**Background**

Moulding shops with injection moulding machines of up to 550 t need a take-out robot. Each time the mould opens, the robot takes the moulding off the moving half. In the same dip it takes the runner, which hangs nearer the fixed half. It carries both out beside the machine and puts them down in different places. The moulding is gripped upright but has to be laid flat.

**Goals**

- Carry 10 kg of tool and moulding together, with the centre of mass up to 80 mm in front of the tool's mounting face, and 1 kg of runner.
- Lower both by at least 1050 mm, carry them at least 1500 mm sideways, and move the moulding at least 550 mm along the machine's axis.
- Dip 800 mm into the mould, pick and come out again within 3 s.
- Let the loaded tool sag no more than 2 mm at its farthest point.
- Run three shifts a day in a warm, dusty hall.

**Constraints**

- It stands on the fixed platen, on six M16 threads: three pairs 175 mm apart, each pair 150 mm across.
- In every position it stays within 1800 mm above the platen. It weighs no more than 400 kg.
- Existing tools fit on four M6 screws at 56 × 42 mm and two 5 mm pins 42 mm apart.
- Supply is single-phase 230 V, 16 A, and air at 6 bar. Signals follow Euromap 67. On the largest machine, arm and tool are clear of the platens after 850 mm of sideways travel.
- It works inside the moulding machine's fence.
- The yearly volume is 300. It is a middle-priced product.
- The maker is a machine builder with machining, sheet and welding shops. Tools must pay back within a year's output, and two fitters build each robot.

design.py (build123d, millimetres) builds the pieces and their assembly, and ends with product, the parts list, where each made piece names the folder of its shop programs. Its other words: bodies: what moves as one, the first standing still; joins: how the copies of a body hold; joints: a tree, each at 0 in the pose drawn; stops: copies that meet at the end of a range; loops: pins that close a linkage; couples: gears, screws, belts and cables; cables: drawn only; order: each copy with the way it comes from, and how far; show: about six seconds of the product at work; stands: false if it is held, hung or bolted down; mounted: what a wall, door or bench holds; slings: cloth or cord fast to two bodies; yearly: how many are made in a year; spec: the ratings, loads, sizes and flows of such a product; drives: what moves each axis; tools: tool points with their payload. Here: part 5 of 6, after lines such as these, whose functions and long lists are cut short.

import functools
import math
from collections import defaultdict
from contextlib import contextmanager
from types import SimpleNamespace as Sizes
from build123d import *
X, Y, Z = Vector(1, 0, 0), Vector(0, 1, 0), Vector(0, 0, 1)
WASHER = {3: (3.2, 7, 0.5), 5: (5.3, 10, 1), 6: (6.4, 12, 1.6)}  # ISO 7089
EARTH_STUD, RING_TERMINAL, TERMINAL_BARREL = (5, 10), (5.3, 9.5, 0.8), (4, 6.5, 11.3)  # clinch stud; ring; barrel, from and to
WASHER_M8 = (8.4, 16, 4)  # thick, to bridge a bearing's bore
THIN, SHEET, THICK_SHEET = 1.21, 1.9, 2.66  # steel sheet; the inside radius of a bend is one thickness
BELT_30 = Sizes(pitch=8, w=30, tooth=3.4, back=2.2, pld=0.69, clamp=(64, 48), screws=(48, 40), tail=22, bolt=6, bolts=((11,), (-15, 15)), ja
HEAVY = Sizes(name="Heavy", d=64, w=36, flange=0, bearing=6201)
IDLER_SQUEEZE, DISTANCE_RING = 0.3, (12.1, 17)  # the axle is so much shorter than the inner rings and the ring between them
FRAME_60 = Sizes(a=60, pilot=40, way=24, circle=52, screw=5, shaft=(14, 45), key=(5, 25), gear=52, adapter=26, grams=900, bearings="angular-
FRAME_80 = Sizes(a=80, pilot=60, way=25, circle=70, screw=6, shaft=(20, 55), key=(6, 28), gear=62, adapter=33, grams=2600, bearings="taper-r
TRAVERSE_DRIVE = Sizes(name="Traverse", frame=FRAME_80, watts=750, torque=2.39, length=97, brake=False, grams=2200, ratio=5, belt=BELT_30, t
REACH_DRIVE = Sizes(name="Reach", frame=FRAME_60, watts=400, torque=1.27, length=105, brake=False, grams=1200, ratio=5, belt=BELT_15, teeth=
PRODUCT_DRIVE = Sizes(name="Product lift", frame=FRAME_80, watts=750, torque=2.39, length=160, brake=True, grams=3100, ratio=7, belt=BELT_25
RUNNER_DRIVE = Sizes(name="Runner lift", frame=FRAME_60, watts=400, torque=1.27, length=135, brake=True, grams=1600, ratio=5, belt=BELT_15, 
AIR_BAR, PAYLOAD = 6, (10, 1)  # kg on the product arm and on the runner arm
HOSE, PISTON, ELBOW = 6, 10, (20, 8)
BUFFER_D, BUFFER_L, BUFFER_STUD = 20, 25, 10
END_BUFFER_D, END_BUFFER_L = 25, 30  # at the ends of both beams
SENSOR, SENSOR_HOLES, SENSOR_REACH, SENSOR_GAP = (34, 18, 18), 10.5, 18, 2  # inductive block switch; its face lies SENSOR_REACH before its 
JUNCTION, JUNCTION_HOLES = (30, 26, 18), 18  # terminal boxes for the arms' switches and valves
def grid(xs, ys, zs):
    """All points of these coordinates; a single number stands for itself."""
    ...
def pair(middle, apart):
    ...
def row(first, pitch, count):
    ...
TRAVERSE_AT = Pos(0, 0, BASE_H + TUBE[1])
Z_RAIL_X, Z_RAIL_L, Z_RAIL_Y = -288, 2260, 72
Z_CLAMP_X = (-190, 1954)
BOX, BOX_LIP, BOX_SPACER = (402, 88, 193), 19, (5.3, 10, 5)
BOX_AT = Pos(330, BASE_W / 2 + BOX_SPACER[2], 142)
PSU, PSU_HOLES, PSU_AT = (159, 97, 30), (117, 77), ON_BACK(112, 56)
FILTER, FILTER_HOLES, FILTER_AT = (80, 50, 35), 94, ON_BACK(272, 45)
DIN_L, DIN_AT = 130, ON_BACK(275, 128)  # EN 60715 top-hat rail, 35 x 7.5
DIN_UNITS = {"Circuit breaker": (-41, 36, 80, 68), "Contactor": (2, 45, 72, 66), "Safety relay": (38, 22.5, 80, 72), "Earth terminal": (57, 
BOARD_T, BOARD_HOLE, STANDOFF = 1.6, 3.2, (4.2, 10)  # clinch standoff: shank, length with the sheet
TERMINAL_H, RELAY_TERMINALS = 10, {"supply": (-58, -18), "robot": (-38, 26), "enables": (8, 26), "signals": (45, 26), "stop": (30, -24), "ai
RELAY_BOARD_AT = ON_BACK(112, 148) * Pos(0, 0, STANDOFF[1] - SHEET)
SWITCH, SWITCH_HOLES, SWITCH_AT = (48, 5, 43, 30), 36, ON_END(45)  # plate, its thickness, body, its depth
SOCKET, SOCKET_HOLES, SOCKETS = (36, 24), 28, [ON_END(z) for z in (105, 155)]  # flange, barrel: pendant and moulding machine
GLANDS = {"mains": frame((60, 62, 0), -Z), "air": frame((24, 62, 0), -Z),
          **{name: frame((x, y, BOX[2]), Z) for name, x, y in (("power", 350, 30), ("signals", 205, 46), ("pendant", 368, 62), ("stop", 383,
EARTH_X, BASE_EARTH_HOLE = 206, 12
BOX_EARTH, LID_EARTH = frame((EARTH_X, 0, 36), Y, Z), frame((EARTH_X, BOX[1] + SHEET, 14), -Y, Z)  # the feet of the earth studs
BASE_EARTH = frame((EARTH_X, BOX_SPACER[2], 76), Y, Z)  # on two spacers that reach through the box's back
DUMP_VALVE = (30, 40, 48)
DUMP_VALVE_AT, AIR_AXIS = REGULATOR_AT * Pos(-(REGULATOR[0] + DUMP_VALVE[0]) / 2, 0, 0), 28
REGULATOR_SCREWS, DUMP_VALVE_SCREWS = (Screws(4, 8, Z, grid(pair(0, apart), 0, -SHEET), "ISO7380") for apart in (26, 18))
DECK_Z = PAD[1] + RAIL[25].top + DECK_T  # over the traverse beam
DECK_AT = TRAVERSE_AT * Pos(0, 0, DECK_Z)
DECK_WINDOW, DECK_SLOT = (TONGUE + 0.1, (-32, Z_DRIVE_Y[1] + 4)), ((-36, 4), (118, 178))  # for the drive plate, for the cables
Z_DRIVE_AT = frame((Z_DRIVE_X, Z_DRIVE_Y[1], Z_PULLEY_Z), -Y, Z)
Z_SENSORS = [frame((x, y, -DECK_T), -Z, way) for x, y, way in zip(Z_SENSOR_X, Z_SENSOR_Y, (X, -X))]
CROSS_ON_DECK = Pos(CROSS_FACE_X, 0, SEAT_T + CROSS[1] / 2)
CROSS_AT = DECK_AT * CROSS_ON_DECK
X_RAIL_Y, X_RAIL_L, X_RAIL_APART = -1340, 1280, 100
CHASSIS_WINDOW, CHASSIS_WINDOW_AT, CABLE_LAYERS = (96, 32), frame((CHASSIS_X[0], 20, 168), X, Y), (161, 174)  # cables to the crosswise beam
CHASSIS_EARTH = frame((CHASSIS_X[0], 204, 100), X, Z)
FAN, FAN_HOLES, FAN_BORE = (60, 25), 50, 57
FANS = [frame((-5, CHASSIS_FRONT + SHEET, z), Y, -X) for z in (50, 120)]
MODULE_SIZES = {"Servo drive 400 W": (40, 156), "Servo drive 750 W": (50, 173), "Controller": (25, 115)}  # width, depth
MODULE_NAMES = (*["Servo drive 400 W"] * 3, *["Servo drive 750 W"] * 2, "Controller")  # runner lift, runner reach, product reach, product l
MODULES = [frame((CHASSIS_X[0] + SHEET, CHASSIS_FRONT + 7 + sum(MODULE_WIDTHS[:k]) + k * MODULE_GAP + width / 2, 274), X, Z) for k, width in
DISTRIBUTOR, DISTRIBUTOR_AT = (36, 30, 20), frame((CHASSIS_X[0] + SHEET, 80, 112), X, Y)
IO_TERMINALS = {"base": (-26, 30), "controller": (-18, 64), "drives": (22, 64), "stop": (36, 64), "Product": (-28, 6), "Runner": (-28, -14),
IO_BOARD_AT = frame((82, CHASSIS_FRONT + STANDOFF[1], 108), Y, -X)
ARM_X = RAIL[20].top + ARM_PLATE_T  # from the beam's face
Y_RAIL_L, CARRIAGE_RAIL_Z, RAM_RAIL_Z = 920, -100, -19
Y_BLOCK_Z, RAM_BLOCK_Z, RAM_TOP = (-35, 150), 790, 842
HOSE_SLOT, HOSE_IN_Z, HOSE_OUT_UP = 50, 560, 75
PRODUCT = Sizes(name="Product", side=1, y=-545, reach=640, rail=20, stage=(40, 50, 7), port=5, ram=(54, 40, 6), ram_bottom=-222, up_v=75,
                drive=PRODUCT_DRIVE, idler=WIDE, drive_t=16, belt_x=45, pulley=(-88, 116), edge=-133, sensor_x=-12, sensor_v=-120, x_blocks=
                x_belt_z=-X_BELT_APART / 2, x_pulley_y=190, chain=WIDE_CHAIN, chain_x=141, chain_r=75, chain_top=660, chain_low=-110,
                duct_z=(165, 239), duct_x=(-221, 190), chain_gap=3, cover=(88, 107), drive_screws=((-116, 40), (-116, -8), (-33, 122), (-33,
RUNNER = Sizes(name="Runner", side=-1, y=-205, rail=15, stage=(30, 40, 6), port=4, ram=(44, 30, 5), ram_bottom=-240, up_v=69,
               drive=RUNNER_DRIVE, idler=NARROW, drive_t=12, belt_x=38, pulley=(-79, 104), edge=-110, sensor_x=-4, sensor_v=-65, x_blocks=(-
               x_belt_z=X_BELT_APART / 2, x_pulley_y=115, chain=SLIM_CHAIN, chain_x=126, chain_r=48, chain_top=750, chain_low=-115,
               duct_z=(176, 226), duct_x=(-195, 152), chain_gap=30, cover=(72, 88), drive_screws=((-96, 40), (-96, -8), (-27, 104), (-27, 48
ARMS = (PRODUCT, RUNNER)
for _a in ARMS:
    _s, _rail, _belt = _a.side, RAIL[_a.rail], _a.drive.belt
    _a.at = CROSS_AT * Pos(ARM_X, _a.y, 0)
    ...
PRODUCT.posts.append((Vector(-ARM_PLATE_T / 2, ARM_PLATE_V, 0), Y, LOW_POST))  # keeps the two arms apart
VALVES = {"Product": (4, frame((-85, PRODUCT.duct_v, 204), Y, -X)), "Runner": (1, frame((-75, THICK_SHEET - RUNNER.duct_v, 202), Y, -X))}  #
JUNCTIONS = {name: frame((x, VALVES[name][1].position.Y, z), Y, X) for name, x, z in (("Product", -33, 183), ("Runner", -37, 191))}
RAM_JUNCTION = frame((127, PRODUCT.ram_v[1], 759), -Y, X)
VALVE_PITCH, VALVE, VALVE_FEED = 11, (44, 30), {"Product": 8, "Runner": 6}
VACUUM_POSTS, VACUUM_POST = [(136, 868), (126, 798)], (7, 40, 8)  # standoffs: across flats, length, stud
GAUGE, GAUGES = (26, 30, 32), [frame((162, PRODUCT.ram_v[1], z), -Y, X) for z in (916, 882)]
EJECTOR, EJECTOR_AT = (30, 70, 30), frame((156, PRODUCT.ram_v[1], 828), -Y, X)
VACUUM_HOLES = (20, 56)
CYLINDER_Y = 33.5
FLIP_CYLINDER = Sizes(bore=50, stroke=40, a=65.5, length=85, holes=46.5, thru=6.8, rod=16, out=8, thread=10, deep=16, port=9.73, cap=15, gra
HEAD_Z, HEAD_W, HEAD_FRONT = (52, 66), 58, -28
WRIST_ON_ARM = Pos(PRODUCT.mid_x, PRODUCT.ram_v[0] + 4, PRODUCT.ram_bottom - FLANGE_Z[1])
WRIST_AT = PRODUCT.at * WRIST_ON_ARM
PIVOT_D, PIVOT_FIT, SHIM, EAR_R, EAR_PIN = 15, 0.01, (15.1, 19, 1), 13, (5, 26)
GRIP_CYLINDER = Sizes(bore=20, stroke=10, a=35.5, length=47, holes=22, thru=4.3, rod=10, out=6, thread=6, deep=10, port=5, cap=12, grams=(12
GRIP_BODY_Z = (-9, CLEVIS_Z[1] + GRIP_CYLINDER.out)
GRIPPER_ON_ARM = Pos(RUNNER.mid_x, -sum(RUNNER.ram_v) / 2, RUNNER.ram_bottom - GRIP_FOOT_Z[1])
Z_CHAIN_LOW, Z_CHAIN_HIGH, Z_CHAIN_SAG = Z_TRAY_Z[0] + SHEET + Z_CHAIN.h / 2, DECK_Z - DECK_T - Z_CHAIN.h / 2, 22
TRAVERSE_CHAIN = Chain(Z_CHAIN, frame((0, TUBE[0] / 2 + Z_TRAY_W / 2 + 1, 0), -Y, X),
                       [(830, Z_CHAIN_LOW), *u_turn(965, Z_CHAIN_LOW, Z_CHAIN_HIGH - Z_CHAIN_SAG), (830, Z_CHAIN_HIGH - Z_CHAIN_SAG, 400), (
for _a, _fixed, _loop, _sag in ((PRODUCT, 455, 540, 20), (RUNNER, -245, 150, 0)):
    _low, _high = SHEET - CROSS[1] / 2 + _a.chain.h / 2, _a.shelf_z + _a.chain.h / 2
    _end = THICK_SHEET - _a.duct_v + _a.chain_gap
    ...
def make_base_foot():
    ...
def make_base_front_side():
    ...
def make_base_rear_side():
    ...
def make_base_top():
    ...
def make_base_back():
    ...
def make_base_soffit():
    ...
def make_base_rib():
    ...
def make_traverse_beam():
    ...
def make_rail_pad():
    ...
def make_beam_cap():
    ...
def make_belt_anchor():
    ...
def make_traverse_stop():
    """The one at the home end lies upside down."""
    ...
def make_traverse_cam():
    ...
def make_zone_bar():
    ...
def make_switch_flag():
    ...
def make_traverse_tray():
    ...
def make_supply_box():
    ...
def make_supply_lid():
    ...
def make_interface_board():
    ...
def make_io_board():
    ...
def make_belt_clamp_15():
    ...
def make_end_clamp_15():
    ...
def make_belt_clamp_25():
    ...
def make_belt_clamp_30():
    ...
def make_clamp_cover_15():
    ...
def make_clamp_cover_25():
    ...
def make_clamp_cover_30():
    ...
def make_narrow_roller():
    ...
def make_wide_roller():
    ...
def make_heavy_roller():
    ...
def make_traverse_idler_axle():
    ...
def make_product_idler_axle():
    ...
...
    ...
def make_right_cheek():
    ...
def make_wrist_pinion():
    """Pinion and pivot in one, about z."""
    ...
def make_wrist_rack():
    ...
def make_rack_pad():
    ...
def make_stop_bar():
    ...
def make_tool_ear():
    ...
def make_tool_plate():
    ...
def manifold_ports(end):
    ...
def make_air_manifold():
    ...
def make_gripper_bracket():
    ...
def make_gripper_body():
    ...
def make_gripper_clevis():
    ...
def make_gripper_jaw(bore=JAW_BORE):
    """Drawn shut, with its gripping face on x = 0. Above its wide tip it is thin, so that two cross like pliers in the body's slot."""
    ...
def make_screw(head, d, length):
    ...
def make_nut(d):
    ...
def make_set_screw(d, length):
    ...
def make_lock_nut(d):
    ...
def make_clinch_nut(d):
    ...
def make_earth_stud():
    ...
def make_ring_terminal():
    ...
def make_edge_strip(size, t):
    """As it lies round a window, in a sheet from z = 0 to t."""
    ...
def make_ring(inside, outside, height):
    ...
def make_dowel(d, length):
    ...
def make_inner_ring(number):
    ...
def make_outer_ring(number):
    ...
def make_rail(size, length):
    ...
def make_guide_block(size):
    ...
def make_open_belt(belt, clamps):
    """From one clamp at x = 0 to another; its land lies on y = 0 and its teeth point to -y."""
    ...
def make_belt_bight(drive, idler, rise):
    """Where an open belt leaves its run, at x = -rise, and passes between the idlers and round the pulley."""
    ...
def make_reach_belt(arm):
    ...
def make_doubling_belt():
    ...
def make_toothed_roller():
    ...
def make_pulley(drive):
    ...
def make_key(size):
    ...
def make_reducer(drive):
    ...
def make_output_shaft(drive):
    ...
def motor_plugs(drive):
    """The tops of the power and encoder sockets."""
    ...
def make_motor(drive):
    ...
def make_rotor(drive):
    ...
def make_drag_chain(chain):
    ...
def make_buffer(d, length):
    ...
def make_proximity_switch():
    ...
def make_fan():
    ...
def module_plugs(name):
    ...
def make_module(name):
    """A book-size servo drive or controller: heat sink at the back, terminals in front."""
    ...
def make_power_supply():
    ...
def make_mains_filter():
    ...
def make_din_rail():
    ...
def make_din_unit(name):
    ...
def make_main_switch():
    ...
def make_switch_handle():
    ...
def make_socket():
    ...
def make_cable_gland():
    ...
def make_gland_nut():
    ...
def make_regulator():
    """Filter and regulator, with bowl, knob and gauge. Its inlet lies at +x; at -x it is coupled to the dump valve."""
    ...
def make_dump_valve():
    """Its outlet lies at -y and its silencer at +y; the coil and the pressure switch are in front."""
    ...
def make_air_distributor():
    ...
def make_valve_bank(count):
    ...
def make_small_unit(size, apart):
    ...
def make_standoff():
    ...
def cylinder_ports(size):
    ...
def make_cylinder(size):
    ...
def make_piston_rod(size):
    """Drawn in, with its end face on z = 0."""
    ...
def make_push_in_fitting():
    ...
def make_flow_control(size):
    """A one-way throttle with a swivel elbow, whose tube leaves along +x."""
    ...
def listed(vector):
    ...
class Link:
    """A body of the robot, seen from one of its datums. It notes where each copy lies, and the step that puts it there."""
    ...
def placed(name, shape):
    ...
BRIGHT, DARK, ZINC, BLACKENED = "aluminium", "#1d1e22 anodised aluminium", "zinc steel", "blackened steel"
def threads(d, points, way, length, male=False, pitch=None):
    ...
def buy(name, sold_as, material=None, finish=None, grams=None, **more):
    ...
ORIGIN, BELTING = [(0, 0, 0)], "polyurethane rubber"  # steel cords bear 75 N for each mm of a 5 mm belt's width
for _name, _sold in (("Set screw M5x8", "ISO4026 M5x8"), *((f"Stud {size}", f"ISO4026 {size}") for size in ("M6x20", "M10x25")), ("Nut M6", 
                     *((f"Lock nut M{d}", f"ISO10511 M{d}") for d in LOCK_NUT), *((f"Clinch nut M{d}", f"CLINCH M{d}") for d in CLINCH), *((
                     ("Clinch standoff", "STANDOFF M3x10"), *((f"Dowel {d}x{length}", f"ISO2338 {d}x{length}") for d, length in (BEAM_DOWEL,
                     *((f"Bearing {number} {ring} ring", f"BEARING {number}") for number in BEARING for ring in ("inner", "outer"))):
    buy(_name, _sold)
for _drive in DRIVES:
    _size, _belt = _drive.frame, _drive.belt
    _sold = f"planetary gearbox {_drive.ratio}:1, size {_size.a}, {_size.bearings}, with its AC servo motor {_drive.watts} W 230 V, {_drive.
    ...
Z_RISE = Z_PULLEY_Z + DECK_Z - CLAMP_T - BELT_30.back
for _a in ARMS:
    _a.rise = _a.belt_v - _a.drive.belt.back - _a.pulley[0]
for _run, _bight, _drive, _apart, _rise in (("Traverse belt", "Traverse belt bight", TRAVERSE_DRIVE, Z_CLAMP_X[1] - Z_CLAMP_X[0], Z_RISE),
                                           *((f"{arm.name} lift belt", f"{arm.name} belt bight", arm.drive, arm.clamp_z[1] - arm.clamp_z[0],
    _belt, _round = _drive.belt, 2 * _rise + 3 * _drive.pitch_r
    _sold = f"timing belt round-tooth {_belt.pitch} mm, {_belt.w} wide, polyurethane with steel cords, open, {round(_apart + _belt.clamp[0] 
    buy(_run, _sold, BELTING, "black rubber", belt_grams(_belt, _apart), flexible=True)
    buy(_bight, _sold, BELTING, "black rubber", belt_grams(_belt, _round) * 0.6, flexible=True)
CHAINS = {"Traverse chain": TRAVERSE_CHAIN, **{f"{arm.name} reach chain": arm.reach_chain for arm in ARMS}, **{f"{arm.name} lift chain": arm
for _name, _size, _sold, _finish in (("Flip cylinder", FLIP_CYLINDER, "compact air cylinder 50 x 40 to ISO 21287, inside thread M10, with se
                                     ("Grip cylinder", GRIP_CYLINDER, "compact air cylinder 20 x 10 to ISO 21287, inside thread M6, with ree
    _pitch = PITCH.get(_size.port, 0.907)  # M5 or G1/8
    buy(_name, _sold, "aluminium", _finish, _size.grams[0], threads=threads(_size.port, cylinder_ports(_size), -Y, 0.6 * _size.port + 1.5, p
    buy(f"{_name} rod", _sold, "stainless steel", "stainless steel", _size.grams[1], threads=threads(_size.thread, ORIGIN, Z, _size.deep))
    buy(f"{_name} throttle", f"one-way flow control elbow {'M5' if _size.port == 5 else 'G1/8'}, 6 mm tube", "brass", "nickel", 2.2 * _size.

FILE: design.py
buy("Cover standoff", "brass spacing bolt M4, 40 long, with stud and tapped hole", "brass", "brass", 14, threads=threads(4, ORIGIN, -Z, VACUUM_POST[2], True) + threads(4, [(0, 0, VACUUM_POST[1])], -Z, 10))
buy("Push-in fitting", "push-in pneumatic fitting M5, 6 mm tube, straight, 10 bar", "brass", "nickel", 11, threads=threads(5, ORIGIN, -Z, 4, True))
buy("Vacuum switch", "digital vacuum switch 24 V DC, 0 to -1 bar", "PBT", "#c8281e plastic", 35, threads=threads(3, grid(0, pair(0, VACUUM_HOLES[0]), 0), Z, 7))
buy("Vacuum ejector", "twin vacuum ejector with filters, non-return valves and a blow-off port, with a check valve and a needle to each circuit, 6 bar, 2 x 40 l/min", "PBT", "black plastic", 90, threads=threads(3, grid(0, pair(0, VACUUM_HOLES[1]), 0), Z, 7))
buy("Junction box", "sensor junction box, 16 spring terminals, 24 V DC 2 A", "PBT", "#3c4046 plastic", 20, threads=threads(3, grid(0, pair(0, JUNCTION_HOLES), 0), Z, 7))
buy("Air distributor", "push-in air distributor, 10 mm inlet, outlets of 8 and 6 mm", "PBT", "black plastic", 28)
buy("Fan", "axial fan 60 x 60 x 25, 24 V 2 W, 38 m3/h", "PBT", "black plastic", 64)
buy("Controller", "five-axis motion controller, 24 V DC 15 W, fieldbus master", "ABS and electronics", "#3c4046 plastic", 600)
for _watts, _rated, _peak, _resistor, _grams in ((400, 2.8, 9, 40, 960), (750, 5.5, 17, 50, 1300)):
    buy(f"Servo drive {_watts} W", f"AC servo drive {_watts} W, 230 V single-phase, {_rated} A rated, {_peak} A peak, fieldbus, two-channel safe torque off, quick-stop input, 24 V brake output, "
                                   f"dynamic brake, built-in braking resistor {_resistor} W", "aluminium and electronics", "#2a2d31 plastic", _grams)
buy("Power supply", "enclosed power supply 24 V 150 W, 6.5 A, 159 x 97 x 30", "aluminium and electronics", BRIGHT, 480, threads=threads(3, grid(pair(0, PSU_HOLES[0]), pair(0, PSU_HOLES[1]), 0), Z, 3))
buy("Mains filter", "single-phase mains filter 250 V 20 A", "steel and electronics", ZINC, 280)
buy("DIN rail", "top-hat rail EN 60715, 35 x 7.5, 130 long", "steel", ZINC, 48)
buy("Circuit breaker", "circuit breaker 2-pole C16, 230 V, for top-hat rail", "PA6", "light grey plastic", 220)
buy("Contactor", "contactor 25 A, coil 24 V DC, mirror contact, for top-hat rail", "PA6", "dark grey plastic", 330)
buy("Safety relay", "two-channel safety relay 24 V DC, two instant contacts and two delayed by 0.5 s, with feedback loop, for top-hat rail", "PA6", "yellow plastic", 150)
buy("Earth terminal", "protective earth terminal block, eight clamps of 4 mm2, for top-hat rail", "PA6", "#9bb82a plastic", 30)
_sold = "rotary cam switch 25 A, 2 positions 0-1, 2-pole, rear mounting, with red handle and plate 48 x 48"
buy("Main switch", _sold, "PA6", "black plastic", 85, threads=threads(4, grid(pair(0, SWITCH_HOLES), pair(0, SWITCH_HOLES), -SHEET), -Z, 9))
buy("Switch handle", _sold, "PA6", "#d8231c plastic", 25)
buy("Pendant socket", "circular flange socket, keyed, 19 poles, for the pendant with its stop button", "PA6", "#1c6fd8 plastic", 18)
buy("Machine socket", "circular flange socket, keyed, 37 poles, for the Euromap 67 lead", "PA6", "black plastic", 18)
buy("Cable gland", "cable gland M20 x 1.5, cable 6 to 13 mm, nylon, IP68", "PA6", "black plastic", 13, threads=threads(20, ORIGIN, -Z, 9, True, 1.5))
buy("Gland nut", "lock nut M20 x 1.5, nylon", "PA6", "black plastic", 2, threads=threads(20, [(0, 0, -SHEET)], -Z, 6, pitch=1.5))
buy("Air regulator", "modular filter regulator G1/4 with gauge, 0.5 to 8.5 bar, 10 mm push-in inlet", "aluminium", "#c9ccd0 plastic", 330, threads=threads(4, [p + Z * SHEET for p in REGULATOR_SCREWS.seats], Z, 8))
buy("Dump valve", "modular 3/2 dump valve G1/4, normally closed, 24 V DC 2 W, with silencer, pressure switch and 10 mm push-in outlet", "aluminium", "#c9ccd0 plastic", 220,
    threads=threads(4, [p + Z * SHEET for p in DUMP_VALVE_SCREWS.seats], Z, 8))

FLOWS = [{"of": "air", "bar": AIR_BAR, "bore": 2.4, "in": listed((WRIST_AT * Pos(inlet + Z * 16)).position), "out": listed((WRIST_AT * Pos(outlet - Z * 16)).position)}
         for inlet, outlet in zip(manifold_ports(1).seats, manifold_ports(-1).seats)]  # the tool's two circuits

# ================================================================ cables and hoses
# Mains, 230 V 16 A: gland, main switch, breaker, filter, contactor, traverse chain, and from drive to drive.
# Earth: from the gland to the earth terminal, and from there to box, lid, base, filter, power supply and its 0 V and, in the power cable, chassis and drives; each motor's cable has an earth core.
# 24 V 6.5 A, from the power supply: interface board (fuse 5 A), and through the traverse chain the IO board (fuse 4 A), which feeds controller, fans and switches,
# and by a pair of its own the drives' logic. A second fuse on the interface board (2 A) feeds the safety relay and all that its contacts switch.
# Data: from the pendant's socket through the traverse chain to the controller, and the bus from there from drive to drive.
# Stop: the pendant's button and the moulding machine's stop and gate contacts open the safety relay on two channels; two more contacts of the button go straight to the machine's socket.
#   At once, one contact takes +24V_SAFE from the drives' quick-stop inputs and from all valves, and the other opens the dump valve. The drives brake into their resistors (traverse: 0.22 s).
#   After 0.5 s, one contact takes away STO 1 and the supply of both lift brakes (0.4 A each), the other STO 2 and the contactor, whose mirror contact must report back before a restart.
#   The stop cable (+24V_SAFE, STO 1, STO 2, brake supply and their returns) runs through the traverse chain, from drive to drive, and to the IO board.
# Motors: each has its own drive (750 W: 5.5 A, 17 A peak, on the product lift limited to 1.5 times rated; 400 W: 2.8 A, 9 A peak), a power cable that also carries the brake's pair, and an encoder cable.
# Signals: one cable for each arm, from the IO board to its junction box, where its valves, its two inductive switches and the cable to its ram end. On the product ram a second box takes
#   the reed switches and the vacuum switches. The machine is told that its mould area is free only through contacts: both rams up, or the carriage outside the zone over the mould.
# Air, 6 bar: regulator, dump valve with pressure switch, traverse chain, distributor, and one hose to each valve bank. Each vacuum circuit has a branch from the ejector to its switch.
#   The product arm's first valve flips the wrist both ways, through check valves that keep the cylinder's air when a stop dumps the rest; the next two feed the ejectors, and the fourth blows into both circuits behind their non-return valves, to let the moulding go.
CABLES = []
POWER, SIGNAL, EARTH, AIR, BLACK_HOSE = "black rubber", "#2b2d30 rubber", "#9bb82a plastic", "#f0701c plastic", "black plastic"


def cable(d, finish, *legs, sheath=0):
    """Each leg is a link and the corners that the cable turns on it, as (x, y, z) or (x, y, z, radius). sheath: the diameter of the cable that a core lies in."""
    corners = [(link.body, Vector(link.point(tuple(c)[:3])), tuple(c)[3:]) for link, *points in legs for c in points]
    runs = [b[1] - a[1] for a, b in zip(corners, corners[1:])]
    through = [(corners[0][0], corners[0][1], runs[0])]
    for k, ((body, at, radius), before, after) in enumerate(zip(corners[1:], runs, runs[1:])):
        tangent = max(radius, default=3.5 * (sheath or d)) * math.tan(math.radians(before.get_angle(after)) / 2)
        tangent = min(tangent, (at - through[-1][1]).length, after.length / (1 if radius or k == len(runs) - 2 else 2))
        for point, way in ((at - before.normalized() * tangent, before), (at + after.normalized() * tangent, after)):
            if (point - through[-1][1]).length > 1:
                through.append((body, point, way))
    through = [stop_ for stop_ in through if (stop_[1] - corners[-1][1]).length > 1] + [(corners[-1][0], corners[-1][1], runs[-1])]
    CABLES.append({"d": d, "finish": finish, "through": [[body, [round(v, 2) for v in at], listed(way.normalized())] for body, at, way in through]})


def in_chain(chain, lane, fixed, loop, moving):
    """The legs of a cable inside a drag chain."""
    corners = [(x, y, lane, *radius) for x, y, *radius in chain.corners]
    return [(link.near(chain.place), *part) for link, part in ((fixed, corners[:1]), (loop, corners[1:3]), (moving, corners[3:]))]


def lane_of(chain, lane, end):
    return (chain.place * Pos(*chain.corners[-end][:2], lane)).position


def jumper(link, d, finish, start, end, way, level):
    """From one terminal to another that faces the same way."""
    start, end = Vector(start), Vector(end)
    cable(d, finish, (link, start, *(p + way * (level - p.dot(way)) for p in (start, end)), end))


def on_board(place, at):
    return (place * Pos(*at, BOARD_T + TERMINAL_H)).position


def drive_plug(module, plug, aside=0):
    name = MODULE_NAMES[module]
    return (MODULES[module] * Pos(module_plugs(name)[plug][0], -aside, MODULE_SIZES[name][1] + 10)).position


def earth_lead(place, under=SHEET):
    """The last corners of a wire that ends in a ring terminal."""
    return [(place * Pos(TERMINAL_BARREL[2] + x, 0, under + TERMINAL_BARREL[0] / 2)).position for x in (15, 0)]


def wire_supply_box(box):
    din = lambda name, up, aside=0: (DIN_AT * Pos(DIN_UNITS[name][0] + aside, up * 29, 0.7 * DIN_UNITS[name][3])).position
    mains_filter = lambda x, z: (FILTER_AT * Pos(x, z, FILTER[2])).position
    supply = lambda z: (PSU_AT * Pos(7 - PSU[0] / 2, z, 16)).position
    board = lambda name: on_board(RELAY_BOARD_AT, RELAY_TERMINALS[name])
    inlet, switch, level = GLANDS["mains"].position, BOX[0] - SHEET - SWITCH[3], BOX[1] - 8
    cable(10, POWER, (box, inlet - Z * 40, inlet + Z * 48, (switch, 56, 48)))
    earth = lambda up, aside, out: (din("Earth terminal", up, aside), din("Earth terminal", up, aside) + Y * out)
    cable(3, EARTH, (box, inlet + Z * 9, inlet + Z * 30, (222, 62, 70), *earth(-1, -4, 32)[::-1]))
    cable(3, EARTH, (box, *earth(-1, 4, 18), (EARTH_X, 48, 62), *earth_lead(BOX_EARTH)))
    cable(3, EARTH, (box, *earth(-1, 0, 44), (EARTH_X - 60, 74, 70), *earth_lead(LID_EARTH)))
    cable(3, EARTH, (box, *earth(1, 4, 14), (EARTH_X, 44, 108), *earth_lead(BASE_EARTH, 0)))
    for aside, end in ((-3, mains_filter(10, 18)), (3, supply(-15))):
        jumper(box, 3, EARTH, din("Earth terminal", -1.2, aside), end, Y, 66)
    jumper(box, 3, EARTH, supply(-11), supply(20), Y, 40)
    cable(5, POWER, (box, (switch, 32, 56), (345, 32, 56), (345, level, 56), din("Circuit breaker", -1) + Y * 30, din("Circuit breaker", -1)))
    for d, finish, start, end in ((5, POWER, din("Circuit breaker", 1), mains_filter(-30, 0)), (5, POWER, mains_filter(30, 10), din("Contactor", -1)), (4, POWER, mains_filter(30, -10), supply(-30)),
                                  (4, SIGNAL, supply(30), board("supply")),
                                  (4, SIGNAL, din("Safety relay", 1.2, -6), din("Contactor", 1, 4)), (4, SIGNAL, din("Safety relay", -1, 7), board("stop"))):
        jumper(box, d, finish, start, end, Y, level)
    for place, up, end in ((SOCKETS[0], 0, din("Safety relay", -1, -6)), (SOCKETS[1], -6, din("Safety relay", 1, -6)), (SOCKETS[1], 0, board("signals")), (SOCKETS[1], 6, board("enables"))):
        rear = place.position + Vector(-14, -3, up)
        cable(6, SIGNAL, (box, rear, rear - X * 22, (rear.X - 42, level, rear.Z), (end.X, level, end.Z), end))
    jumper(box, 4, SIGNAL, *(place.position + Vector(-14, -8, 0) for place in SOCKETS), -X, 34 - BOX[0])
    coil, gland, air = (DUMP_VALVE_AT * Pos(0, DUMP_VALVE[1] / 2 - 3, DUMP_VALVE[2] + 12)).position, GLANDS["air"].position, board("air")
    cable(6, SIGNAL, (box, coil, (coil.X, coil.Y, -52), gland - Z * 52, (gland.X, gland.Y, air.Z - 25), (air.X, gland.Y, air.Z), air))
    return din("Contactor", 1, -12), din("Earth terminal", 1, -4), board("robot"), din("Safety relay", 1, 6)


def wire_traverse(box, beam, deck, contactor, earth, interface, relay):
    chain = lambda lane: in_chain(TRAVERSE_CHAIN, lane, beam, beam, beam.near(Pos(), deck.body))
    rise = lambda lane, z: [(sum(DECK_SLOT[0]) / 2 - 4, lane_of(TRAVERSE_CHAIN, lane, 1).Y, height) for height in (Z_CHAIN_HIGH - DECK_Z, z)]
    over = lambda lane, gland: [(gland.X, gland.Y, BOX[2] + 62), (420, gland.Y, BOX[2] + 62), BOX_AT.inverse().position + TRAVERSE_AT.position + lane_of(TRAVERSE_CHAIN, lane, 0) - X * 25]
    power, signal, data, safety = (GLANDS[name].position for name in ("power", "signals", "pendant", "stop"))
    feed = drive_plug(4, "mains", 4) + Z * 7
    run = (box, (contactor.X, 82, contactor.Z + 11), (328, 81, 82), (power.X, power.Y, 82), *over(16, power)), *chain(16), (deck, *rise(16, 128), (152, 140, 128))
    cable(9, POWER, (box, contactor), *run, (deck, (170, 196, 150), (170, feed.Y + 8, feed.Z), feed))
    cable(3, EARTH, (box, earth, (earth.X, 78, earth.Z)), *run, (deck, (100, 175, 122), (0, 204, 135), *earth_lead(CHASSIS_EARTH)), sheath=9)
    board = on_board(IO_BOARD_AT, IO_TERMINALS["base"])
    cable(9, SIGNAL, (box, interface, (interface.X, signal.Y, 156), (signal.X, signal.Y, 156), *over(0, signal)), *chain(0), (deck, *rise(0, 140), (board.X, 110, 140), (board.X, 20, board.Z), board))
    port = drive_plug(4, "stop", 4)
    cable(6, SIGNAL, (box, relay, (relay.X, 82, relay.Z + 14), (350, 82, relay.Z + 14), (safety.X - 4, 72, 130), (safety.X, safety.Y, 130), *over(26, safety)), *chain(26), (deck, *rise(26, 112), (152, 124, 112), (156, 210, 112), (156, 204, port.Z), port))
    outlet, inlet = (DUMP_VALVE_AT * Pos(0, -DUMP_VALVE[1] / 2 - 10, AIR_AXIS)).position, (DISTRIBUTOR_AT * Pos(DISTRIBUTOR[0] / 2, 0, 10)).position
    cable(10, AIR, (box, outlet, (outlet.X, outlet.Y, BOX[2] + 40), (70, 76, BOX[2] + 40), (400, 76, BOX[2] + 40), over(-22, signal)[-1]), *chain(-22), (deck, *rise(-22, inlet.Z), inlet + Y * 18, inlet))
    pendant, port = SOCKETS[0].position + Vector(-14, 5, 0), drive_plug(5, "pendant")
    cable(7, SIGNAL, (box, pendant, (data.X, data.Y - 6, pendant.Z), (data.X, data.Y, 145), *over(-11, data)), *chain(-11), (deck, *rise(-11, 138), (100, 162, 138), (112, port.Y + 6, 138), (112, port.Y, port.Z), port))


def wire_carriage(deck, cross):
    board = lambda name, aside=0: on_board(IO_BOARD_AT, IO_TERMINALS[name]) + X * aside
    for module in range(5):
        for d, finish, plug, up in ((4, SIGNAL, "bus", 0), (6, POWER, "mains", 7), (4, SIGNAL, "mains", -7), (5, SIGNAL, "stop", 0))[:1 if module == 4 else 4]:
            ends = [drive_plug(module + k, plug, aside) + Z * up for k, aside in enumerate((4, -4))]
            jumper(deck, d, finish, *ends, X, max(end.X for end in ends) + 22)
    start, end = board("controller"), drive_plug(5, "ribbon")
    cable(2, SIGNAL, (deck, start, start + Y * 16, (start.X, start.Y + 16, 190), (start.X, end.Y, 190), (start.X, end.Y, end.Z), end))
    for name, out, z, x, end in (("drives", 15, 189, 140, drive_plug(0, "mains", -4) - Z * 7), ("stop", 13, 194, 131, drive_plug(0, "stop", -4))):
        start = board(name)
        cable(4, SIGNAL, (deck, start, start + Y * out, (start.X + 14, start.Y + out, z), (x, -51, z), (x, -46, end.Z), end))
    for place in FANS:
        lead, end = (place * Pos(-FAN[0] / 2, 0, FAN[1] - 3)).position, board("fans", 2.5 * (-1) ** FANS.index(place))
        cable(2.5, POWER, (deck, lead, lead + X * 10, (lead.X + 12, -24, lead.Z), (end.X, -24, end.Z), end))
    ahead, behind = ((place * Pos(at)).position for place, at in zip(Z_SENSORS, ((SENSOR_REACH - SENSOR[0], 0, SENSOR[2] / 2), (-12, SENSOR[1] / 2, SENSOR[2] / 2))))
    through_slot = [(behind.X, y, z) for y, z in ((128, behind.Z), (128, 95), (-26, 95), (-26, 22))]
    for lead, aside in (([ahead, (136, -28, ahead.Z), (136, -26, 12)], 5), ([behind, *through_slot], -5)):
        end = board("switches", aside)
        cable(3, SIGNAL, (deck, *lead, (end.X, -26, 22), (end.X, -26, end.Z), end))
    for k, (d, finish, plug) in enumerate(((7, POWER, "motor"), (6, SIGNAL, "encoder"))):
        out = X * (24 + 14 * k)
        start, end = drive_plug(4, plug), (Z_DRIVE_AT * Pos(motor_plugs(TRAVERSE_DRIVE)[k])).position
        cable(d, finish, (deck, start, start + out, ((start + out).X, start.Y - 6 * k, 150 + 10 * k), (end.X, end.Y, 150 + 10 * k), end))
        for arm, module, y in ((RUNNER, 1, 42), (PRODUCT, 2, 54)):
            start, z = drive_plug(module, plug), CABLE_LAYERS[k]
            end = (CROSS_ON_DECK * arm.x_drive * Rot(0, 0, 180) * Pos(motor_plugs(REACH_DRIVE)[k])).position
            cable(d, finish, (deck, start, start + out, ((start + out).X, y, z), (-186, y, z), (-186, end.Y, end.Z), end))


def junction_port(arm, x, z):
    return JUNCTIONS[arm.name].position + Vector(x, JUNCTION[2], z)


def valve_port(arm, height, depth):
    count, bank = VALVES[arm.name]
    return (bank * Pos(0.5 - count * VALVE_PITCH / 2, height, depth)).position


def wire_arm(arm, deck, carriage, module):
    """From the chassis over the crosswise beam, along its tray and through the chain, to the lift motor and the valves."""
    s, (count, bank), runner = arm.side, VALVES[arm.name], arm is RUNNER
    lanes, on_beam = row(-12, 8, 4) if runner else row(-18, 12, 4), carriage.near(Pos(), deck.body)
    outlet = (DISTRIBUTOR_AT * Pos(-9 if runner else 9, 0, DISTRIBUTOR[2])).position
    sources = [(7, POWER, drive_plug(module, "motor")), (6, SIGNAL, drive_plug(module, "encoder")), (6, SIGNAL, on_board(IO_BOARD_AT, IO_TERMINALS[arm.name])), (VALVE_FEED[arm.name], AIR, outlet)]
    for k, (d, finish, start) in enumerate(sources):
        lane, level = -s * lanes[k], k // 2 + 2 * (not runner)
        x, y, z, low = -188 - 10 * (k % 2), -10 + 13 * level, CABLE_LAYERS[k % 2], 45 - 10 * level
        riser = start.X + 24 + 14 * k + 9 * (not runner)
        out = [start + Y * 24, (start.X - 30, y, z)] if k == 2 else [(20, start.Y, start.Z), (20, y, z)] if k == 3 else [(riser, start.Y, start.Z), (riser, y, z)]
        mouth = (CROSS_ON_DECK * Pos(ARM_X, arm.y, 0) * Pos(lane_of(arm.reach_chain, lane, 0))).position
        tray = [(x, mouth.Y + 120, low), (mouth.X, mouth.Y + 30, mouth.Z + 54), (mouth.X, mouth.Y - 40, mouth.Z + 54), (mouth.X, mouth.Y - 40, mouth.Z)] if runner else [(x, mouth.Y + 260, low), mouth + Y * 60]
        end = lane_of(arm.reach_chain, lane, 1)
        if k < 2:
            plug = (arm.drive_at * Rot(0, 0, 180) * Pos(motor_plugs(arm.drive)[k])).position
            last = [end + s * Y * 8, end + Vector(0, s * 24, 7)] * runner + [(end.X, plug.Y + s * (28 + 8 * k), end.Z + 7 * runner), plug + s * Y * (28 + 8 * k), plug]
        elif k == 2:
            port = junction_port(arm, 0, -6)
            last = [(end.X, 46, end.Z), (-105, 60, 168), (-70, port.Y + 26, 172), port + Y * 26, port] if runner else [(end.X, -14, end.Z), (port.X, -14, port.Z), port]
        else:
            port = (bank * Pos(count * VALVE_PITCH / 2 - 0.5, -8, 12)).position
            last = [(end.X, port.Y, end.Z), port - X * 14, port] if runner else [(end.X, -40, end.Z), (port.X + 6, -26, port.Z), (port.X + 6, bank.position.Y + VALVE[1], port.Z)]
        cable(d, finish, (deck, start, *out, (x, y, z), (x, y, low), *tray), *in_chain(arm.reach_chain, lane, on_beam, carriage if runner else on_beam, carriage), (carriage, *last))
    side = JUNCTIONS[arm.name].position + Vector(-JUNCTION[0] / 2, 12, 5)
    cable(4, SIGNAL, (carriage, side, valve_port(arm, side.Z - bank.position.Z, 12)))
    for k, place in enumerate(arm.sensors):
        lead, v = (place * Pos(SENSOR_REACH - SENSOR[0], 0, SENSOR[2] / 2)).position, s * (-66 - 4 * k)
        port = junction_port(arm, -9 * k, 7)
        first = [lead, (76, lead.Y, lead.Z)] if k == 0 else [(lead.X + 3, lead.Y - s * SENSOR[1] / 2, lead.Z), (lead.X + 6, lead.Y - s * 17, lead.Z - 5), (-1, s * 55, lead.Z - 14), (6, s * 30, lead.Z - 14), (6, -s * 40, lead.Z), (20, -s * 58, lead.Z), (76, v, lead.Z)]
        cable(3, SIGNAL, (carriage, *first, (76, v, -40), (76, v, 204), (port.X, port.Y + 24 + 4 * k, 204), port + Y * 4, port))


def to_ram(arm, carriage, lane, *lead):
    """The legs from a port on an arm's duct through its hanging chain."""
    name, mouth, last = arm.name.lower(), lane_of(arm.lift_chain, lane, 0), Vector(lead[-1])
    return [(carriage, *lead, (60, last.Y, last.Z), (mouth.X, mouth.Y, last.Z)), *in_chain(arm.lift_chain, lane, carriage, carriage.near(Pos(), f"{name} stage"), carriage.near(Pos(), f"{name} ram"))]


def from_junction(arm):
    port = junction_port(arm, 9, 7)
    return port, port + Y * 5, (port.X, port.Y + 34, 209), (40, port.Y + 12, 209)


def wire_product_ram(carriage):
    slide, face, middle = carriage.near(Pos(), "product ram"), PRODUCT.ram_x[1], sum(PRODUCT.ram_v) / 2
    wrist, low = slide.near(WRIST_ON_ARM), PRODUCT.ram_bottom + HOSE_OUT_UP

    def down(v, x=0):
        return slide, (face + 12 + x, v, HOSE_IN_Z + 16), (face - 10 + x, v, HOSE_IN_Z - 10), (face - 10 + x, v, low + 10), (face + 12 + x, v, low - 16), (face + 12 + x, v, low - 50)

    throttles = [port + Vector(0, ELBOW[1] + CYLINDER_Y, HEAD_Z[1] + ELBOW[0]) for port in cylinder_ports(FLIP_CYLINDER)]
    for k, (port, lane) in enumerate(zip(throttles, (-16, -8))):
        top, v = lane_of(PRODUCT.lift_chain, lane, 1), middle + 3.2 + 6.3 * k
        last = [(0, 98, 164), (0, 96, 124), port + Z * 8, port] if k == 0 else [(0, port.Y, 198), port]
        cable(HOSE, AIR, *to_ram(PRODUCT, carriage, lane, valve_port(PRODUCT, 8 + 8 * k, 10)), (slide, (top.X, top.Y, 684 + 7 * k), (face + 12, v, 684 + 7 * k)), down(v)[:-1], (wrist, (36, 58, 206), *last))
    for k, (seat, lane) in enumerate(zip(manifold_ports(1).seats, (8, 16))):
        top, v, port = lane_of(PRODUCT.lift_chain, lane, 1), middle - 3.2 - 6.3 * k, EJECTOR_AT.position + Vector(-9 + 7 * k, -23, -EJECTOR[1] / 2)
        cable(HOSE, AIR, *to_ram(PRODUCT, carriage, lane, valve_port(PRODUCT, 8 + 8 * k, 18)), (slide, (top.X, top.Y, port.Z)))
        cable(HOSE, BLACK_HOSE, (slide, port, (port.X, port.Y, 728 - 6 * k), (face + 12, v, 665 - 6 * k)), down(v), (wrist, (46, 76 + 8 * k, 140), (seat.X + 6 * k, seat.Y + 6 * (1 - k), 114), seat + Z * 19))
    top, release = lane_of(PRODUCT.lift_chain, 24, 1), valve_port(PRODUCT, 0, 26)
    cable(HOSE, AIR, *to_ram(PRODUCT, carriage, 24, release, release + X * 16, (0, release.Y, 228)), (slide, (top.X, top.Y, EJECTOR_AT.position.Z - EJECTOR[1] / 2)))
    for k, place in enumerate(GAUGES[::-1]):
        tap, sense = EJECTOR_AT.position + Vector(-EJECTOR[0] / 2, -4.5 - 5 * k, 22 - 8 * k), place.position + Vector(-GAUGE[0] / 2, -4.5 - 5 * k, 6)
        jumper(slide, 4, BLACK_HOSE, tap, sense, -X, 13 - tap.X)
    top, box = lane_of(PRODUCT.lift_chain, 0, 1), RAM_JUNCTION.position
    cable(5, SIGNAL, *to_ram(PRODUCT, carriage, 0, *from_junction(PRODUCT)), (slide, (top.X, top.Y, 690), (box.X + 8, 87, 720), (box.X + 8, 87, box.Z - JUNCTION[1] / 2)))
    for k, place in enumerate(GAUGES[::-1]):
        start, end = box + Vector(-9, -14 + 5 * k, JUNCTION[1] / 2), place.position + Vector(-GAUGE[0] / 2, -24, 0)
        cable(4, SIGNAL, (slide, start, (start.X, start.Y, 845), (start.X + 8 + 6 * k, end.Y + 5 * k, end.Z), end))
    lead, a = box + Vector(-7, -5, -JUNCTION[1] / 2), FLIP_CYLINDER.a
    cable(3, SIGNAL, (slide, lead, (lead.X, lead.Y, 690), (face + 22, 90, 660), (face + 7, middle, 620)), down(middle, -5),
          (wrist, (a / 2 + 5, CYLINDER_Y - a / 8, 140), (a / 2 - 1.5, CYLINDER_Y - a / 8, 110)))


def wire_runner_ram(carriage):
    slide, face, middle = carriage.near(Pos(), "runner ram"), RUNNER.ram_x[1], -sum(RUNNER.ram_v) / 2
    gripper, low = slide.near(GRIPPER_ON_ARM), RUNNER.ram_bottom + HOSE_OUT_UP
    ports = [port + Vector(0, ELBOW[1], GRIP_BODY_Z[1]) + way * ELBOW[0] for port, way in zip(cylinder_ports(GRIP_CYLINDER), (X, Z))]
    ends = [[(32, 5.5, 164), (42, 24, 120), ports[0] + X * 24, ports[0]], [(32, 36, 168), (0, 30, 146), ports[1]], [(32, -5.5, 164), (GRIP_CYLINDER.a / 2 + 5, 0, 100), (GRIP_CYLINDER.a / 2 - 1.5, 0, 80)]]
    for k, (d, y, last) in enumerate(zip((HOSE, HOSE, 3), (5.5, -0.7, -5.5), ends)):
        lane = 8 * k - 8
        top, y = lane_of(RUNNER.lift_chain, lane, 1), middle + y
        cable(d, BLACK_HOSE if d == HOSE else SIGNAL, *to_ram(RUNNER, carriage, lane, *([valve_port(RUNNER, 8 + 7 * k, 10)] if d == HOSE else from_junction(RUNNER))), (slide, (top.X, top.Y, 800), (top.X - 55, y, RAM_TOP + 18), (RUNNER.mid_x, y, RAM_TOP + 18), (RUNNER.mid_x, y, low + 60), (face - 9, y, low + 10),
                                                                                          (face + 10, y, low - 14)), (gripper, *last))


def wire_robot():
    box, beam, deck, cross = Link("frame", BOX_AT), Link("frame", TRAVERSE_AT), Link("deck", DECK_AT), Link("deck", CROSS_AT)
    product_carriage, runner_carriage = (Link(f"{arm.name.lower()} carriage", arm.at) for arm in ARMS)
    wire_traverse(box, beam, deck, *wire_supply_box(box))
    wire_carriage(deck, cross)
    wire_arm(PRODUCT, deck, product_carriage, 3)
    wire_arm(RUNNER, deck, runner_carriage, 0)
    wire_product_ram(product_carriage)
    wire_runner_ram(runner_carriage)


wire_robot()


if __name__ == "__main__":
    assembly = Compound(children=[
        *placed("Base foot", make_base_foot()),  # Base foot
        *placed("Base front side", make_base_front_side()),  # Base front side
        *placed("Base rear side", make_base_rear_side()),  # Base rear side
        *placed("Base rib", make_base_rib()),  # Base rib
        *placed("Base back", make_base_back()),  # Base back
        *placed("Base soffit", make_base_soffit()),  # Base soffit
        *placed("Base top", make_base_top()),  # Base top

        *placed("Traverse beam", make_traverse_beam()),  # Traverse beam
        *placed("Rail pad", make_rail_pad()),  # Rail pad
        *placed("Beam cap", make_beam_cap()),  # Beam cap
        *placed("Traverse tray", make_traverse_tray()),  # Traverse tray
        *placed("Belt anchor", make_belt_anchor()),  # Belt anchor
        *placed("Traverse cam", make_traverse_cam()),  # Traverse cam
        *placed("Zone bar", make_zone_bar()),  # Zone bar
        *placed("Switch flag", make_switch_flag()),  # Switch flag
        *placed("Traverse stop", make_traverse_stop()),  # Traverse stop
        *placed("Supply box", make_supply_box()),  # Supply box
        *placed("Interface board", make_interface_board()),  # Interface board
        *placed("Supply lid", make_supply_lid()),  # Supply lid
        *placed("Belt clamp 30", make_belt_clamp_30()),  # Belt clamp 30
        *placed("Clamp cover 30", make_clamp_cover_30()),  # Clamp cover 30
        *placed("Deck", make_deck()),  # Deck
        *placed("Beam seat", make_beam_seat()),  # Beam seat
        *placed("Crosswise beam", make_crosswise_beam()),  # Crosswise beam
        *placed("Motor wall", make_motor_wall()),  # Motor wall
        *placed("Traverse drive plate", make_traverse_drive_plate()),  # Traverse drive plate
        *placed("Traverse idler axle", make_traverse_idler_axle()),  # Traverse idler axle
        *placed("Heavy roller", make_heavy_roller()),  # Heavy roller
        *placed("Crosswise tray", make_crosswise_tray()),  # Crosswise tray
        *placed("Motor shelf", make_motor_shelf()),  # Motor shelf
        *placed("Reach stop", make_reach_stop()),  # Reach stop
        *placed("Runner carriage", make_runner_carriage()),  # Runner carriage
        *placed("Belt pad", make_belt_pad()),  # Belt pad
        *placed("Belt clamp 15", make_belt_clamp_15()),  # Belt clamp 15
        *placed("Short post", make_short_post()),  # Short post
        *placed("Long post", make_long_post()),  # Long post
        *placed("Runner drive plate", make_runner_drive_plate()),  # Runner drive plate
        *placed("Runner loop anchor", make_runner_loop_anchor()),  # Runner loop anchor
        *placed("Runner idler axle", make_runner_idler_axle()),  # Runner idler axle
        *placed("Narrow roller", make_narrow_roller()),  # Narrow roller
        *placed("Product carriage", make_product_carriage()),  # Product carriage
        *placed("Product drive plate", make_product_drive_plate()),  # Product drive plate
        *placed("Product loop anchor", make_product_loop_anchor()),  # Product loop anchor
        *placed("Product idler axle", make_product_idler_axle()),  # Product idler axle
        *placed("Wide roller", make_wide_roller()),  # Wide roller
        *placed("Tip axle", make_tip_axle()),  # Tip axle
        *placed("Tip plate", make_tip_plate()),  # Tip plate
        *placed("Runner stage", make_runner_stage()),  # Runner stage
        *placed("Runner ram", make_runner_ram()),  # Runner ram
        *placed("Ram flag", make_ram_flag()),  # Ram flag
        *placed("Runner ram clamp", make_runner_ram_clamp()),  # Runner ram clamp
        *placed("Runner stage end", make_runner_stage_end()),  # Runner stage end
        *placed("Idler block", make_idler_block()),  # Idler block
        *placed("Loop idler axle", make_loop_idler_axle()),  # Loop idler axle
        *placed("End clamp 15", make_end_clamp_15()),  # End clamp 15
        *placed("Clamp cover 15", make_clamp_cover_15()),  # Clamp cover 15
        *placed("Runner chain bracket", make_runner_chain_bracket()),  # Runner chain bracket
        *placed("Runner cable duct", make_runner_cable_duct()),  # Runner cable duct
        *placed("Runner drive cover", make_runner_drive_cover()),  # Runner drive cover
        *placed("Product stage", make_product_stage()),  # Product stage
        *placed("Product ram", make_product_ram()),  # Product ram
        *placed("Product ram clamp", make_product_ram_clamp()),  # Product ram clamp
        *placed("Product stage end", make_product_stage_end()),  # Product stage end
        *placed("Belt clamp 25", make_belt_clamp_25()),  # Belt clamp 25
        *placed("Clamp cover 25", make_clamp_cover_25()),  # Clamp cover 25
        *placed("Product chain bracket", make_product_chain_bracket()),  # Product chain bracket
        *placed("Product cable duct", make_product_cable_duct()),  # Product cable duct
        *placed("Product drive cover", make_product_drive_cover()),  # Product drive cover
        *placed("Wrist flange", make_wrist_flange()),  # Wrist flange
        *placed("Wrist head", make_wrist_head()),  # Wrist head
        *placed("Wrist rack", make_wrist_rack()),  # Wrist rack
        *placed("Wrist pinion", make_wrist_pinion()),  # Wrist pinion
        *placed("Tool ear", make_tool_ear()),  # Tool ear
        *placed("Tool plate", make_tool_plate()),  # Tool plate
        *placed("Rack pad", make_rack_pad()),  # Rack pad
        *placed("Stop bar", make_stop_bar()),  # Stop bar
        *placed("Left cheek", make_left_cheek()),  # Left cheek
        *placed("Right cheek", make_right_cheek()),  # Right cheek
        *placed("Air manifold", make_air_manifold()),  # Air manifold
        *placed("Gripper body", make_gripper_body()),  # Gripper body
        *placed("Gripper clevis", make_gripper_clevis()),  # Gripper clevis
        *placed("Gripper jaw", make_gripper_jaw()),  # Gripper jaw
        *placed("Gripper bracket", make_gripper_bracket()),  # Gripper bracket
        *placed("Vacuum cover", make_vacuum_cover()),  # Vacuum cover
        *placed("Chassis", make_chassis()),  # Chassis
        *placed("IO board", make_io_board()),  # IO board
        *placed("Hood", make_hood()),  # Hood
        *placed("Dowel 8x20", make_dowel(8, 20)),  # Dowel 8x20
        *placed("Traverse rail", make_rail(25, Z_RAIL_L)),  # Traverse rail
        *placed("Clinch nut M4", make_clinch_nut(4)),  # Clinch nut M4
        *placed("Buffer", make_buffer(BUFFER_D, BUFFER_L)),  # Buffer
        *placed("End buffer", make_buffer(END_BUFFER_D, END_BUFFER_L)),  # End buffer
        *placed("Box spacer", make_ring(*BOX_SPACER)),  # Box spacer
        *placed("Clinch nut M3", make_clinch_nut(3)),  # Clinch nut M3
        *placed("Earth stud", make_earth_stud()),  # Earth stud
        *placed("Ring terminal", make_ring_terminal()),  # Ring terminal
        *placed("Lock nut M5", make_lock_nut(5)),  # Lock nut M5
        *placed("Clinch standoff", make_ring(3, *STANDOFF)),  # Clinch standoff
        *placed("Air regulator", make_regulator()),  # Air regulator
        *placed("Dump valve", make_dump_valve()),  # Dump valve
        *placed("Main switch", make_main_switch()),  # Main switch
        *placed("Switch handle", make_switch_handle()),  # Switch handle
        *placed("Pendant socket", make_socket()),  # Pendant socket
        *placed("Machine socket", make_socket()),  # Machine socket
        *placed("Power supply", make_power_supply()),  # Power supply
        *placed("Washer M3", make_ring(*WASHER[3])),  # Washer M3
        *placed("Mains filter", make_mains_filter()),  # Mains filter
        *placed("DIN rail", make_din_rail()),  # DIN rail
        *placed("Cable gland", make_cable_gland()),  # Cable gland
        *placed("Gland nut", make_gland_nut()),  # Gland nut
        *placed("Washer M5", make_ring(*WASHER[5])),  # Washer M5
        *placed("Circuit breaker", make_din_unit("Circuit breaker")),  # Circuit breaker
        *placed("Contactor", make_din_unit("Contactor")),  # Contactor
        *placed("Safety relay", make_din_unit("Safety relay")),  # Safety relay
        *placed("Earth terminal", make_din_unit("Earth terminal")),  # Earth terminal
        *placed("Guide block 25", make_guide_block(25)),  # Guide block 25
        *placed("Traverse belt", make_open_belt(BELT_30, Z_CLAMP_X)),  # Traverse belt
        *placed("Dowel 6x32", make_dowel(6, 32)),  # Dowel 6x32
        *placed("Traverse switch", make_proximity_switch()),  # Traverse switch
        *placed("Traverse reducer", make_reducer(TRAVERSE_DRIVE)),  # Traverse reducer
        *placed("Traverse motor", make_motor(TRAVERSE_DRIVE)),  # Traverse motor
        *placed("Traverse rotor", make_rotor(TRAVERSE_DRIVE)),  # Traverse rotor
        *placed("Traverse output shaft", make_output_shaft(TRAVERSE_DRIVE)),  # Traverse output shaft
        *placed("Key 6 mm", make_key(FRAME_80)),  # Key 6 mm
        *placed("Traverse pulley", make_pulley(TRAVERSE_DRIVE)),  # Traverse pulley
        *placed("Set screw M5x8", make_set_screw(5, 8)),  # Set screw M5x8
        *placed("Bearing 6201 inner ring", make_inner_ring(6201)),  # Bearing 6201 inner ring
        *placed("Bearing 6201 outer ring", make_outer_ring(6201)),  # Bearing 6201 outer ring
        *placed("Distance ring 16", make_ring(*DISTANCE_RING, 16)),  # Distance ring 16
        *placed("Washer M8", make_ring(*WASHER_M8)),  # Washer M8
        *placed("Traverse belt bight", make_belt_bight(TRAVERSE_DRIVE, HEAVY, Z_RISE)),  # Traverse belt bight
        *placed("Traverse chain", make_drag_chain(CHAINS["Traverse chain"])),  # Traverse chain
        *placed("Crosswise rail", make_rail(20, X_RAIL_L)),  # Crosswise rail
        *placed("Reach reducer", make_reducer(REACH_DRIVE)),  # Reach reducer
        *placed("Reach motor", make_motor(REACH_DRIVE)),  # Reach motor
        *placed("Reach rotor", make_rotor(REACH_DRIVE)),  # Reach rotor
        *placed("Reach output shaft", make_output_shaft(REACH_DRIVE)),  # Reach output shaft
        *placed("Key 5 mm", make_key(FRAME_60)),  # Key 5 mm
        *placed("Reach pulley", make_pulley(REACH_DRIVE)),  # Reach pulley
        *placed("Washer M6", make_ring(*WASHER[6])),  # Washer M6
        *placed("Guide block 20", make_guide_block(20)),  # Guide block 20
        *placed("Guide block 15", make_guide_block(15)),  # Guide block 15
        *placed("Reach switch", make_proximity_switch()),  # Reach switch
        *placed("Arm-up switch", make_proximity_switch()),  # Arm-up switch
        *placed("Stud M6x20", make_set_screw(6, 20)),  # Stud M6x20
        *placed("Runner lift reducer", make_reducer(RUNNER_DRIVE)),  # Runner lift reducer
        *placed("Runner lift motor", make_motor(RUNNER_DRIVE)),  # Runner lift motor
        *placed("Runner lift rotor", make_rotor(RUNNER_DRIVE)),  # Runner lift rotor
        *placed("Runner lift output shaft", make_output_shaft(RUNNER_DRIVE)),  # Runner lift output shaft
        *placed("Runner lift pulley", make_pulley(RUNNER_DRIVE)),  # Runner lift pulley
        *placed("Bearing 6001 inner ring", make_inner_ring(6001)),  # Bearing 6001 inner ring
        *placed("Bearing 6001 outer ring", make_outer_ring(6001)),  # Bearing 6001 outer ring
        *placed("Distance ring 4", make_ring(*DISTANCE_RING, 4)),  # Distance ring 4
        *placed("Product lift reducer", make_reducer(PRODUCT_DRIVE)),  # Product lift reducer
        *placed("Product lift motor", make_motor(PRODUCT_DRIVE)),  # Product lift motor
        *placed("Product lift rotor", make_rotor(PRODUCT_DRIVE)),  # Product lift rotor
        *placed("Product lift output shaft", make_output_shaft(PRODUCT_DRIVE)),  # Product lift output shaft
        *placed("Product lift pulley", make_pulley(PRODUCT_DRIVE)),  # Product lift pulley
        *placed("Distance ring 12", make_ring(*DISTANCE_RING, 12)),  # Distance ring 12
        *placed("Distance ring 5", make_ring(*DISTANCE_RING, 5)),  # Distance ring 5
        *placed("Toothed roller", make_toothed_roller()),  # Toothed roller
        *placed("Product reach belt", make_reach_belt(PRODUCT)),  # Product reach belt
        *placed("Runner reach belt", make_reach_belt(RUNNER)),  # Runner reach belt
        *placed("Runner arm rail", make_rail(RUNNER.rail, Y_RAIL_L)),  # Runner arm rail
        *placed("Runner doubling belt", make_doubling_belt()),  # Runner doubling belt
        *placed("Runner lift belt", make_open_belt(RUNNER.drive.belt, RUNNER.clamp_z)),  # Runner lift belt
        *placed("Runner belt bight", make_belt_bight(RUNNER.drive, RUNNER.idler, RUNNER.rise)),  # Runner belt bight
        *placed("Runner edge strip", make_edge_strip(RUNNER.window, THICK_SHEET)),  # Runner edge strip
        *placed("Runner valve bank", make_valve_bank(VALVES["Runner"][0])),  # Runner valve bank
        *placed("Junction box", make_small_unit(JUNCTION, JUNCTION_HOLES)),  # Junction box
        *placed("Runner lift chain", make_drag_chain(CHAINS["Runner lift chain"])),  # Runner lift chain
        *placed("Runner reach chain", make_drag_chain(CHAINS["Runner reach chain"])),  # Runner reach chain
        *placed("Product arm rail", make_rail(PRODUCT.rail, Y_RAIL_L)),  # Product arm rail
        *placed("Product doubling belt", make_doubling_belt()),  # Product doubling belt
        *placed("Product lift belt", make_open_belt(PRODUCT.drive.belt, PRODUCT.clamp_z)),  # Product lift belt
        *placed("Product belt bight", make_belt_bight(PRODUCT.drive, PRODUCT.idler, PRODUCT.rise)),  # Product belt bight
        *placed("Product edge strip", make_edge_strip(PRODUCT.window, THICK_SHEET)),  # Product edge strip
        *placed("Product valve bank", make_valve_bank(VALVES["Product"][0])),  # Product valve bank
        *placed("Product lift chain", make_drag_chain(CHAINS["Product lift chain"])),  # Product lift chain
        *placed("Product reach chain", make_drag_chain(CHAINS["Product reach chain"])),  # Product reach chain
        *placed("Flip cylinder", make_cylinder(FLIP_CYLINDER)),  # Flip cylinder
        *placed("Flip cylinder rod", make_piston_rod(FLIP_CYLINDER)),  # Flip cylinder rod
        *placed("Flip cylinder throttle", make_flow_control(FLIP_CYLINDER)),  # Flip cylinder throttle
        *placed("Stud M10x25", make_set_screw(10, 25)),  # Stud M10x25
        *placed("Dowel 5x26", make_dowel(5, 26)),  # Dowel 5x26
        *placed("Dowel 5x16", make_dowel(5, 16)),  # Dowel 5x16
        *placed("Nut M6", make_nut(6)),  # Nut M6
        *placed("Shim ring", make_ring(*SHIM)),  # Shim ring
        *placed("Bearing 6902 inner ring", make_inner_ring(6902)),  # Bearing 6902 inner ring
        *placed("Bearing 6902 outer ring", make_outer_ring(6902)),  # Bearing 6902 outer ring
        *placed("Push-in fitting", make_push_in_fitting()),  # Push-in fitting
        *placed("Dowel 4x16", make_dowel(4, 16)),  # Dowel 4x16
        *placed("Dowel 5x28", make_dowel(5, 28)),  # Dowel 5x28
        *placed("Grip cylinder", make_cylinder(GRIP_CYLINDER)),  # Grip cylinder
        *placed("Grip cylinder rod", make_piston_rod(GRIP_CYLINDER)),  # Grip cylinder rod
        *placed("Grip cylinder throttle", make_flow_control(GRIP_CYLINDER)),  # Grip cylinder throttle
        *placed("Vacuum switch", make_small_unit(GAUGE, VACUUM_HOLES[0])),  # Vacuum switch
        *placed("Vacuum ejector", make_small_unit(EJECTOR, VACUUM_HOLES[1])),  # Vacuum ejector
        *placed("Cover standoff", make_standoff()),  # Cover standoff
        *placed("Chassis edge strip", make_edge_strip(CHASSIS_WINDOW, SHEET)),  # Chassis edge strip
        *placed("Fan", make_fan()),  # Fan
        *placed("Lock nut M4", make_lock_nut(4)),  # Lock nut M4
        *placed("Controller", make_module("Controller")),  # Controller
        *placed("Servo drive 400 W", make_module("Servo drive 400 W")),  # Servo drive 400 W
        *placed("Servo drive 750 W", make_module("Servo drive 750 W")),  # Servo drive 750 W
        *placed("Air distributor", make_air_distributor()),  # Air distributor
        *placed("Button screw M3x5", make_screw("ISO7380", 3, 5)),  # Button screw M3x5
        *placed("Button screw M3x6", make_screw("ISO7380", 3, 6)),  # Button screw M3x6
        *placed("Button screw M3x8", make_screw("ISO7380", 3, 8)),  # Button screw M3x8
        *placed("Button screw M4x6", make_screw("ISO7380", 4, 6)),  # Button screw M4x6
        *placed("Button screw M4x8", make_screw("ISO7380", 4, 8)),  # Button screw M4x8
        *placed("Button screw M4x12", make_screw("ISO7380", 4, 12)),  # Button screw M4x12
        *placed("Button screw M4x14", make_screw("ISO7380", 4, 14)),  # Button screw M4x14
        *placed("Button screw M4x25", make_screw("ISO7380", 4, 25)),  # Button screw M4x25
        *placed("Button screw M4x35", make_screw("ISO7380", 4, 35)),  # Button screw M4x35
        *placed("Button screw M5x8", make_screw("ISO7380", 5, 8)),  # Button screw M5x8
        *placed("Button screw M5x10", make_screw("ISO7380", 5, 10)),  # Button screw M5x10
        *placed("Button screw M5x12", make_screw("ISO7380", 5, 12)),  # Button screw M5x12
        *placed("Cap screw M3x20", make_screw("ISO4762", 3, 20)),  # Cap screw M3x20
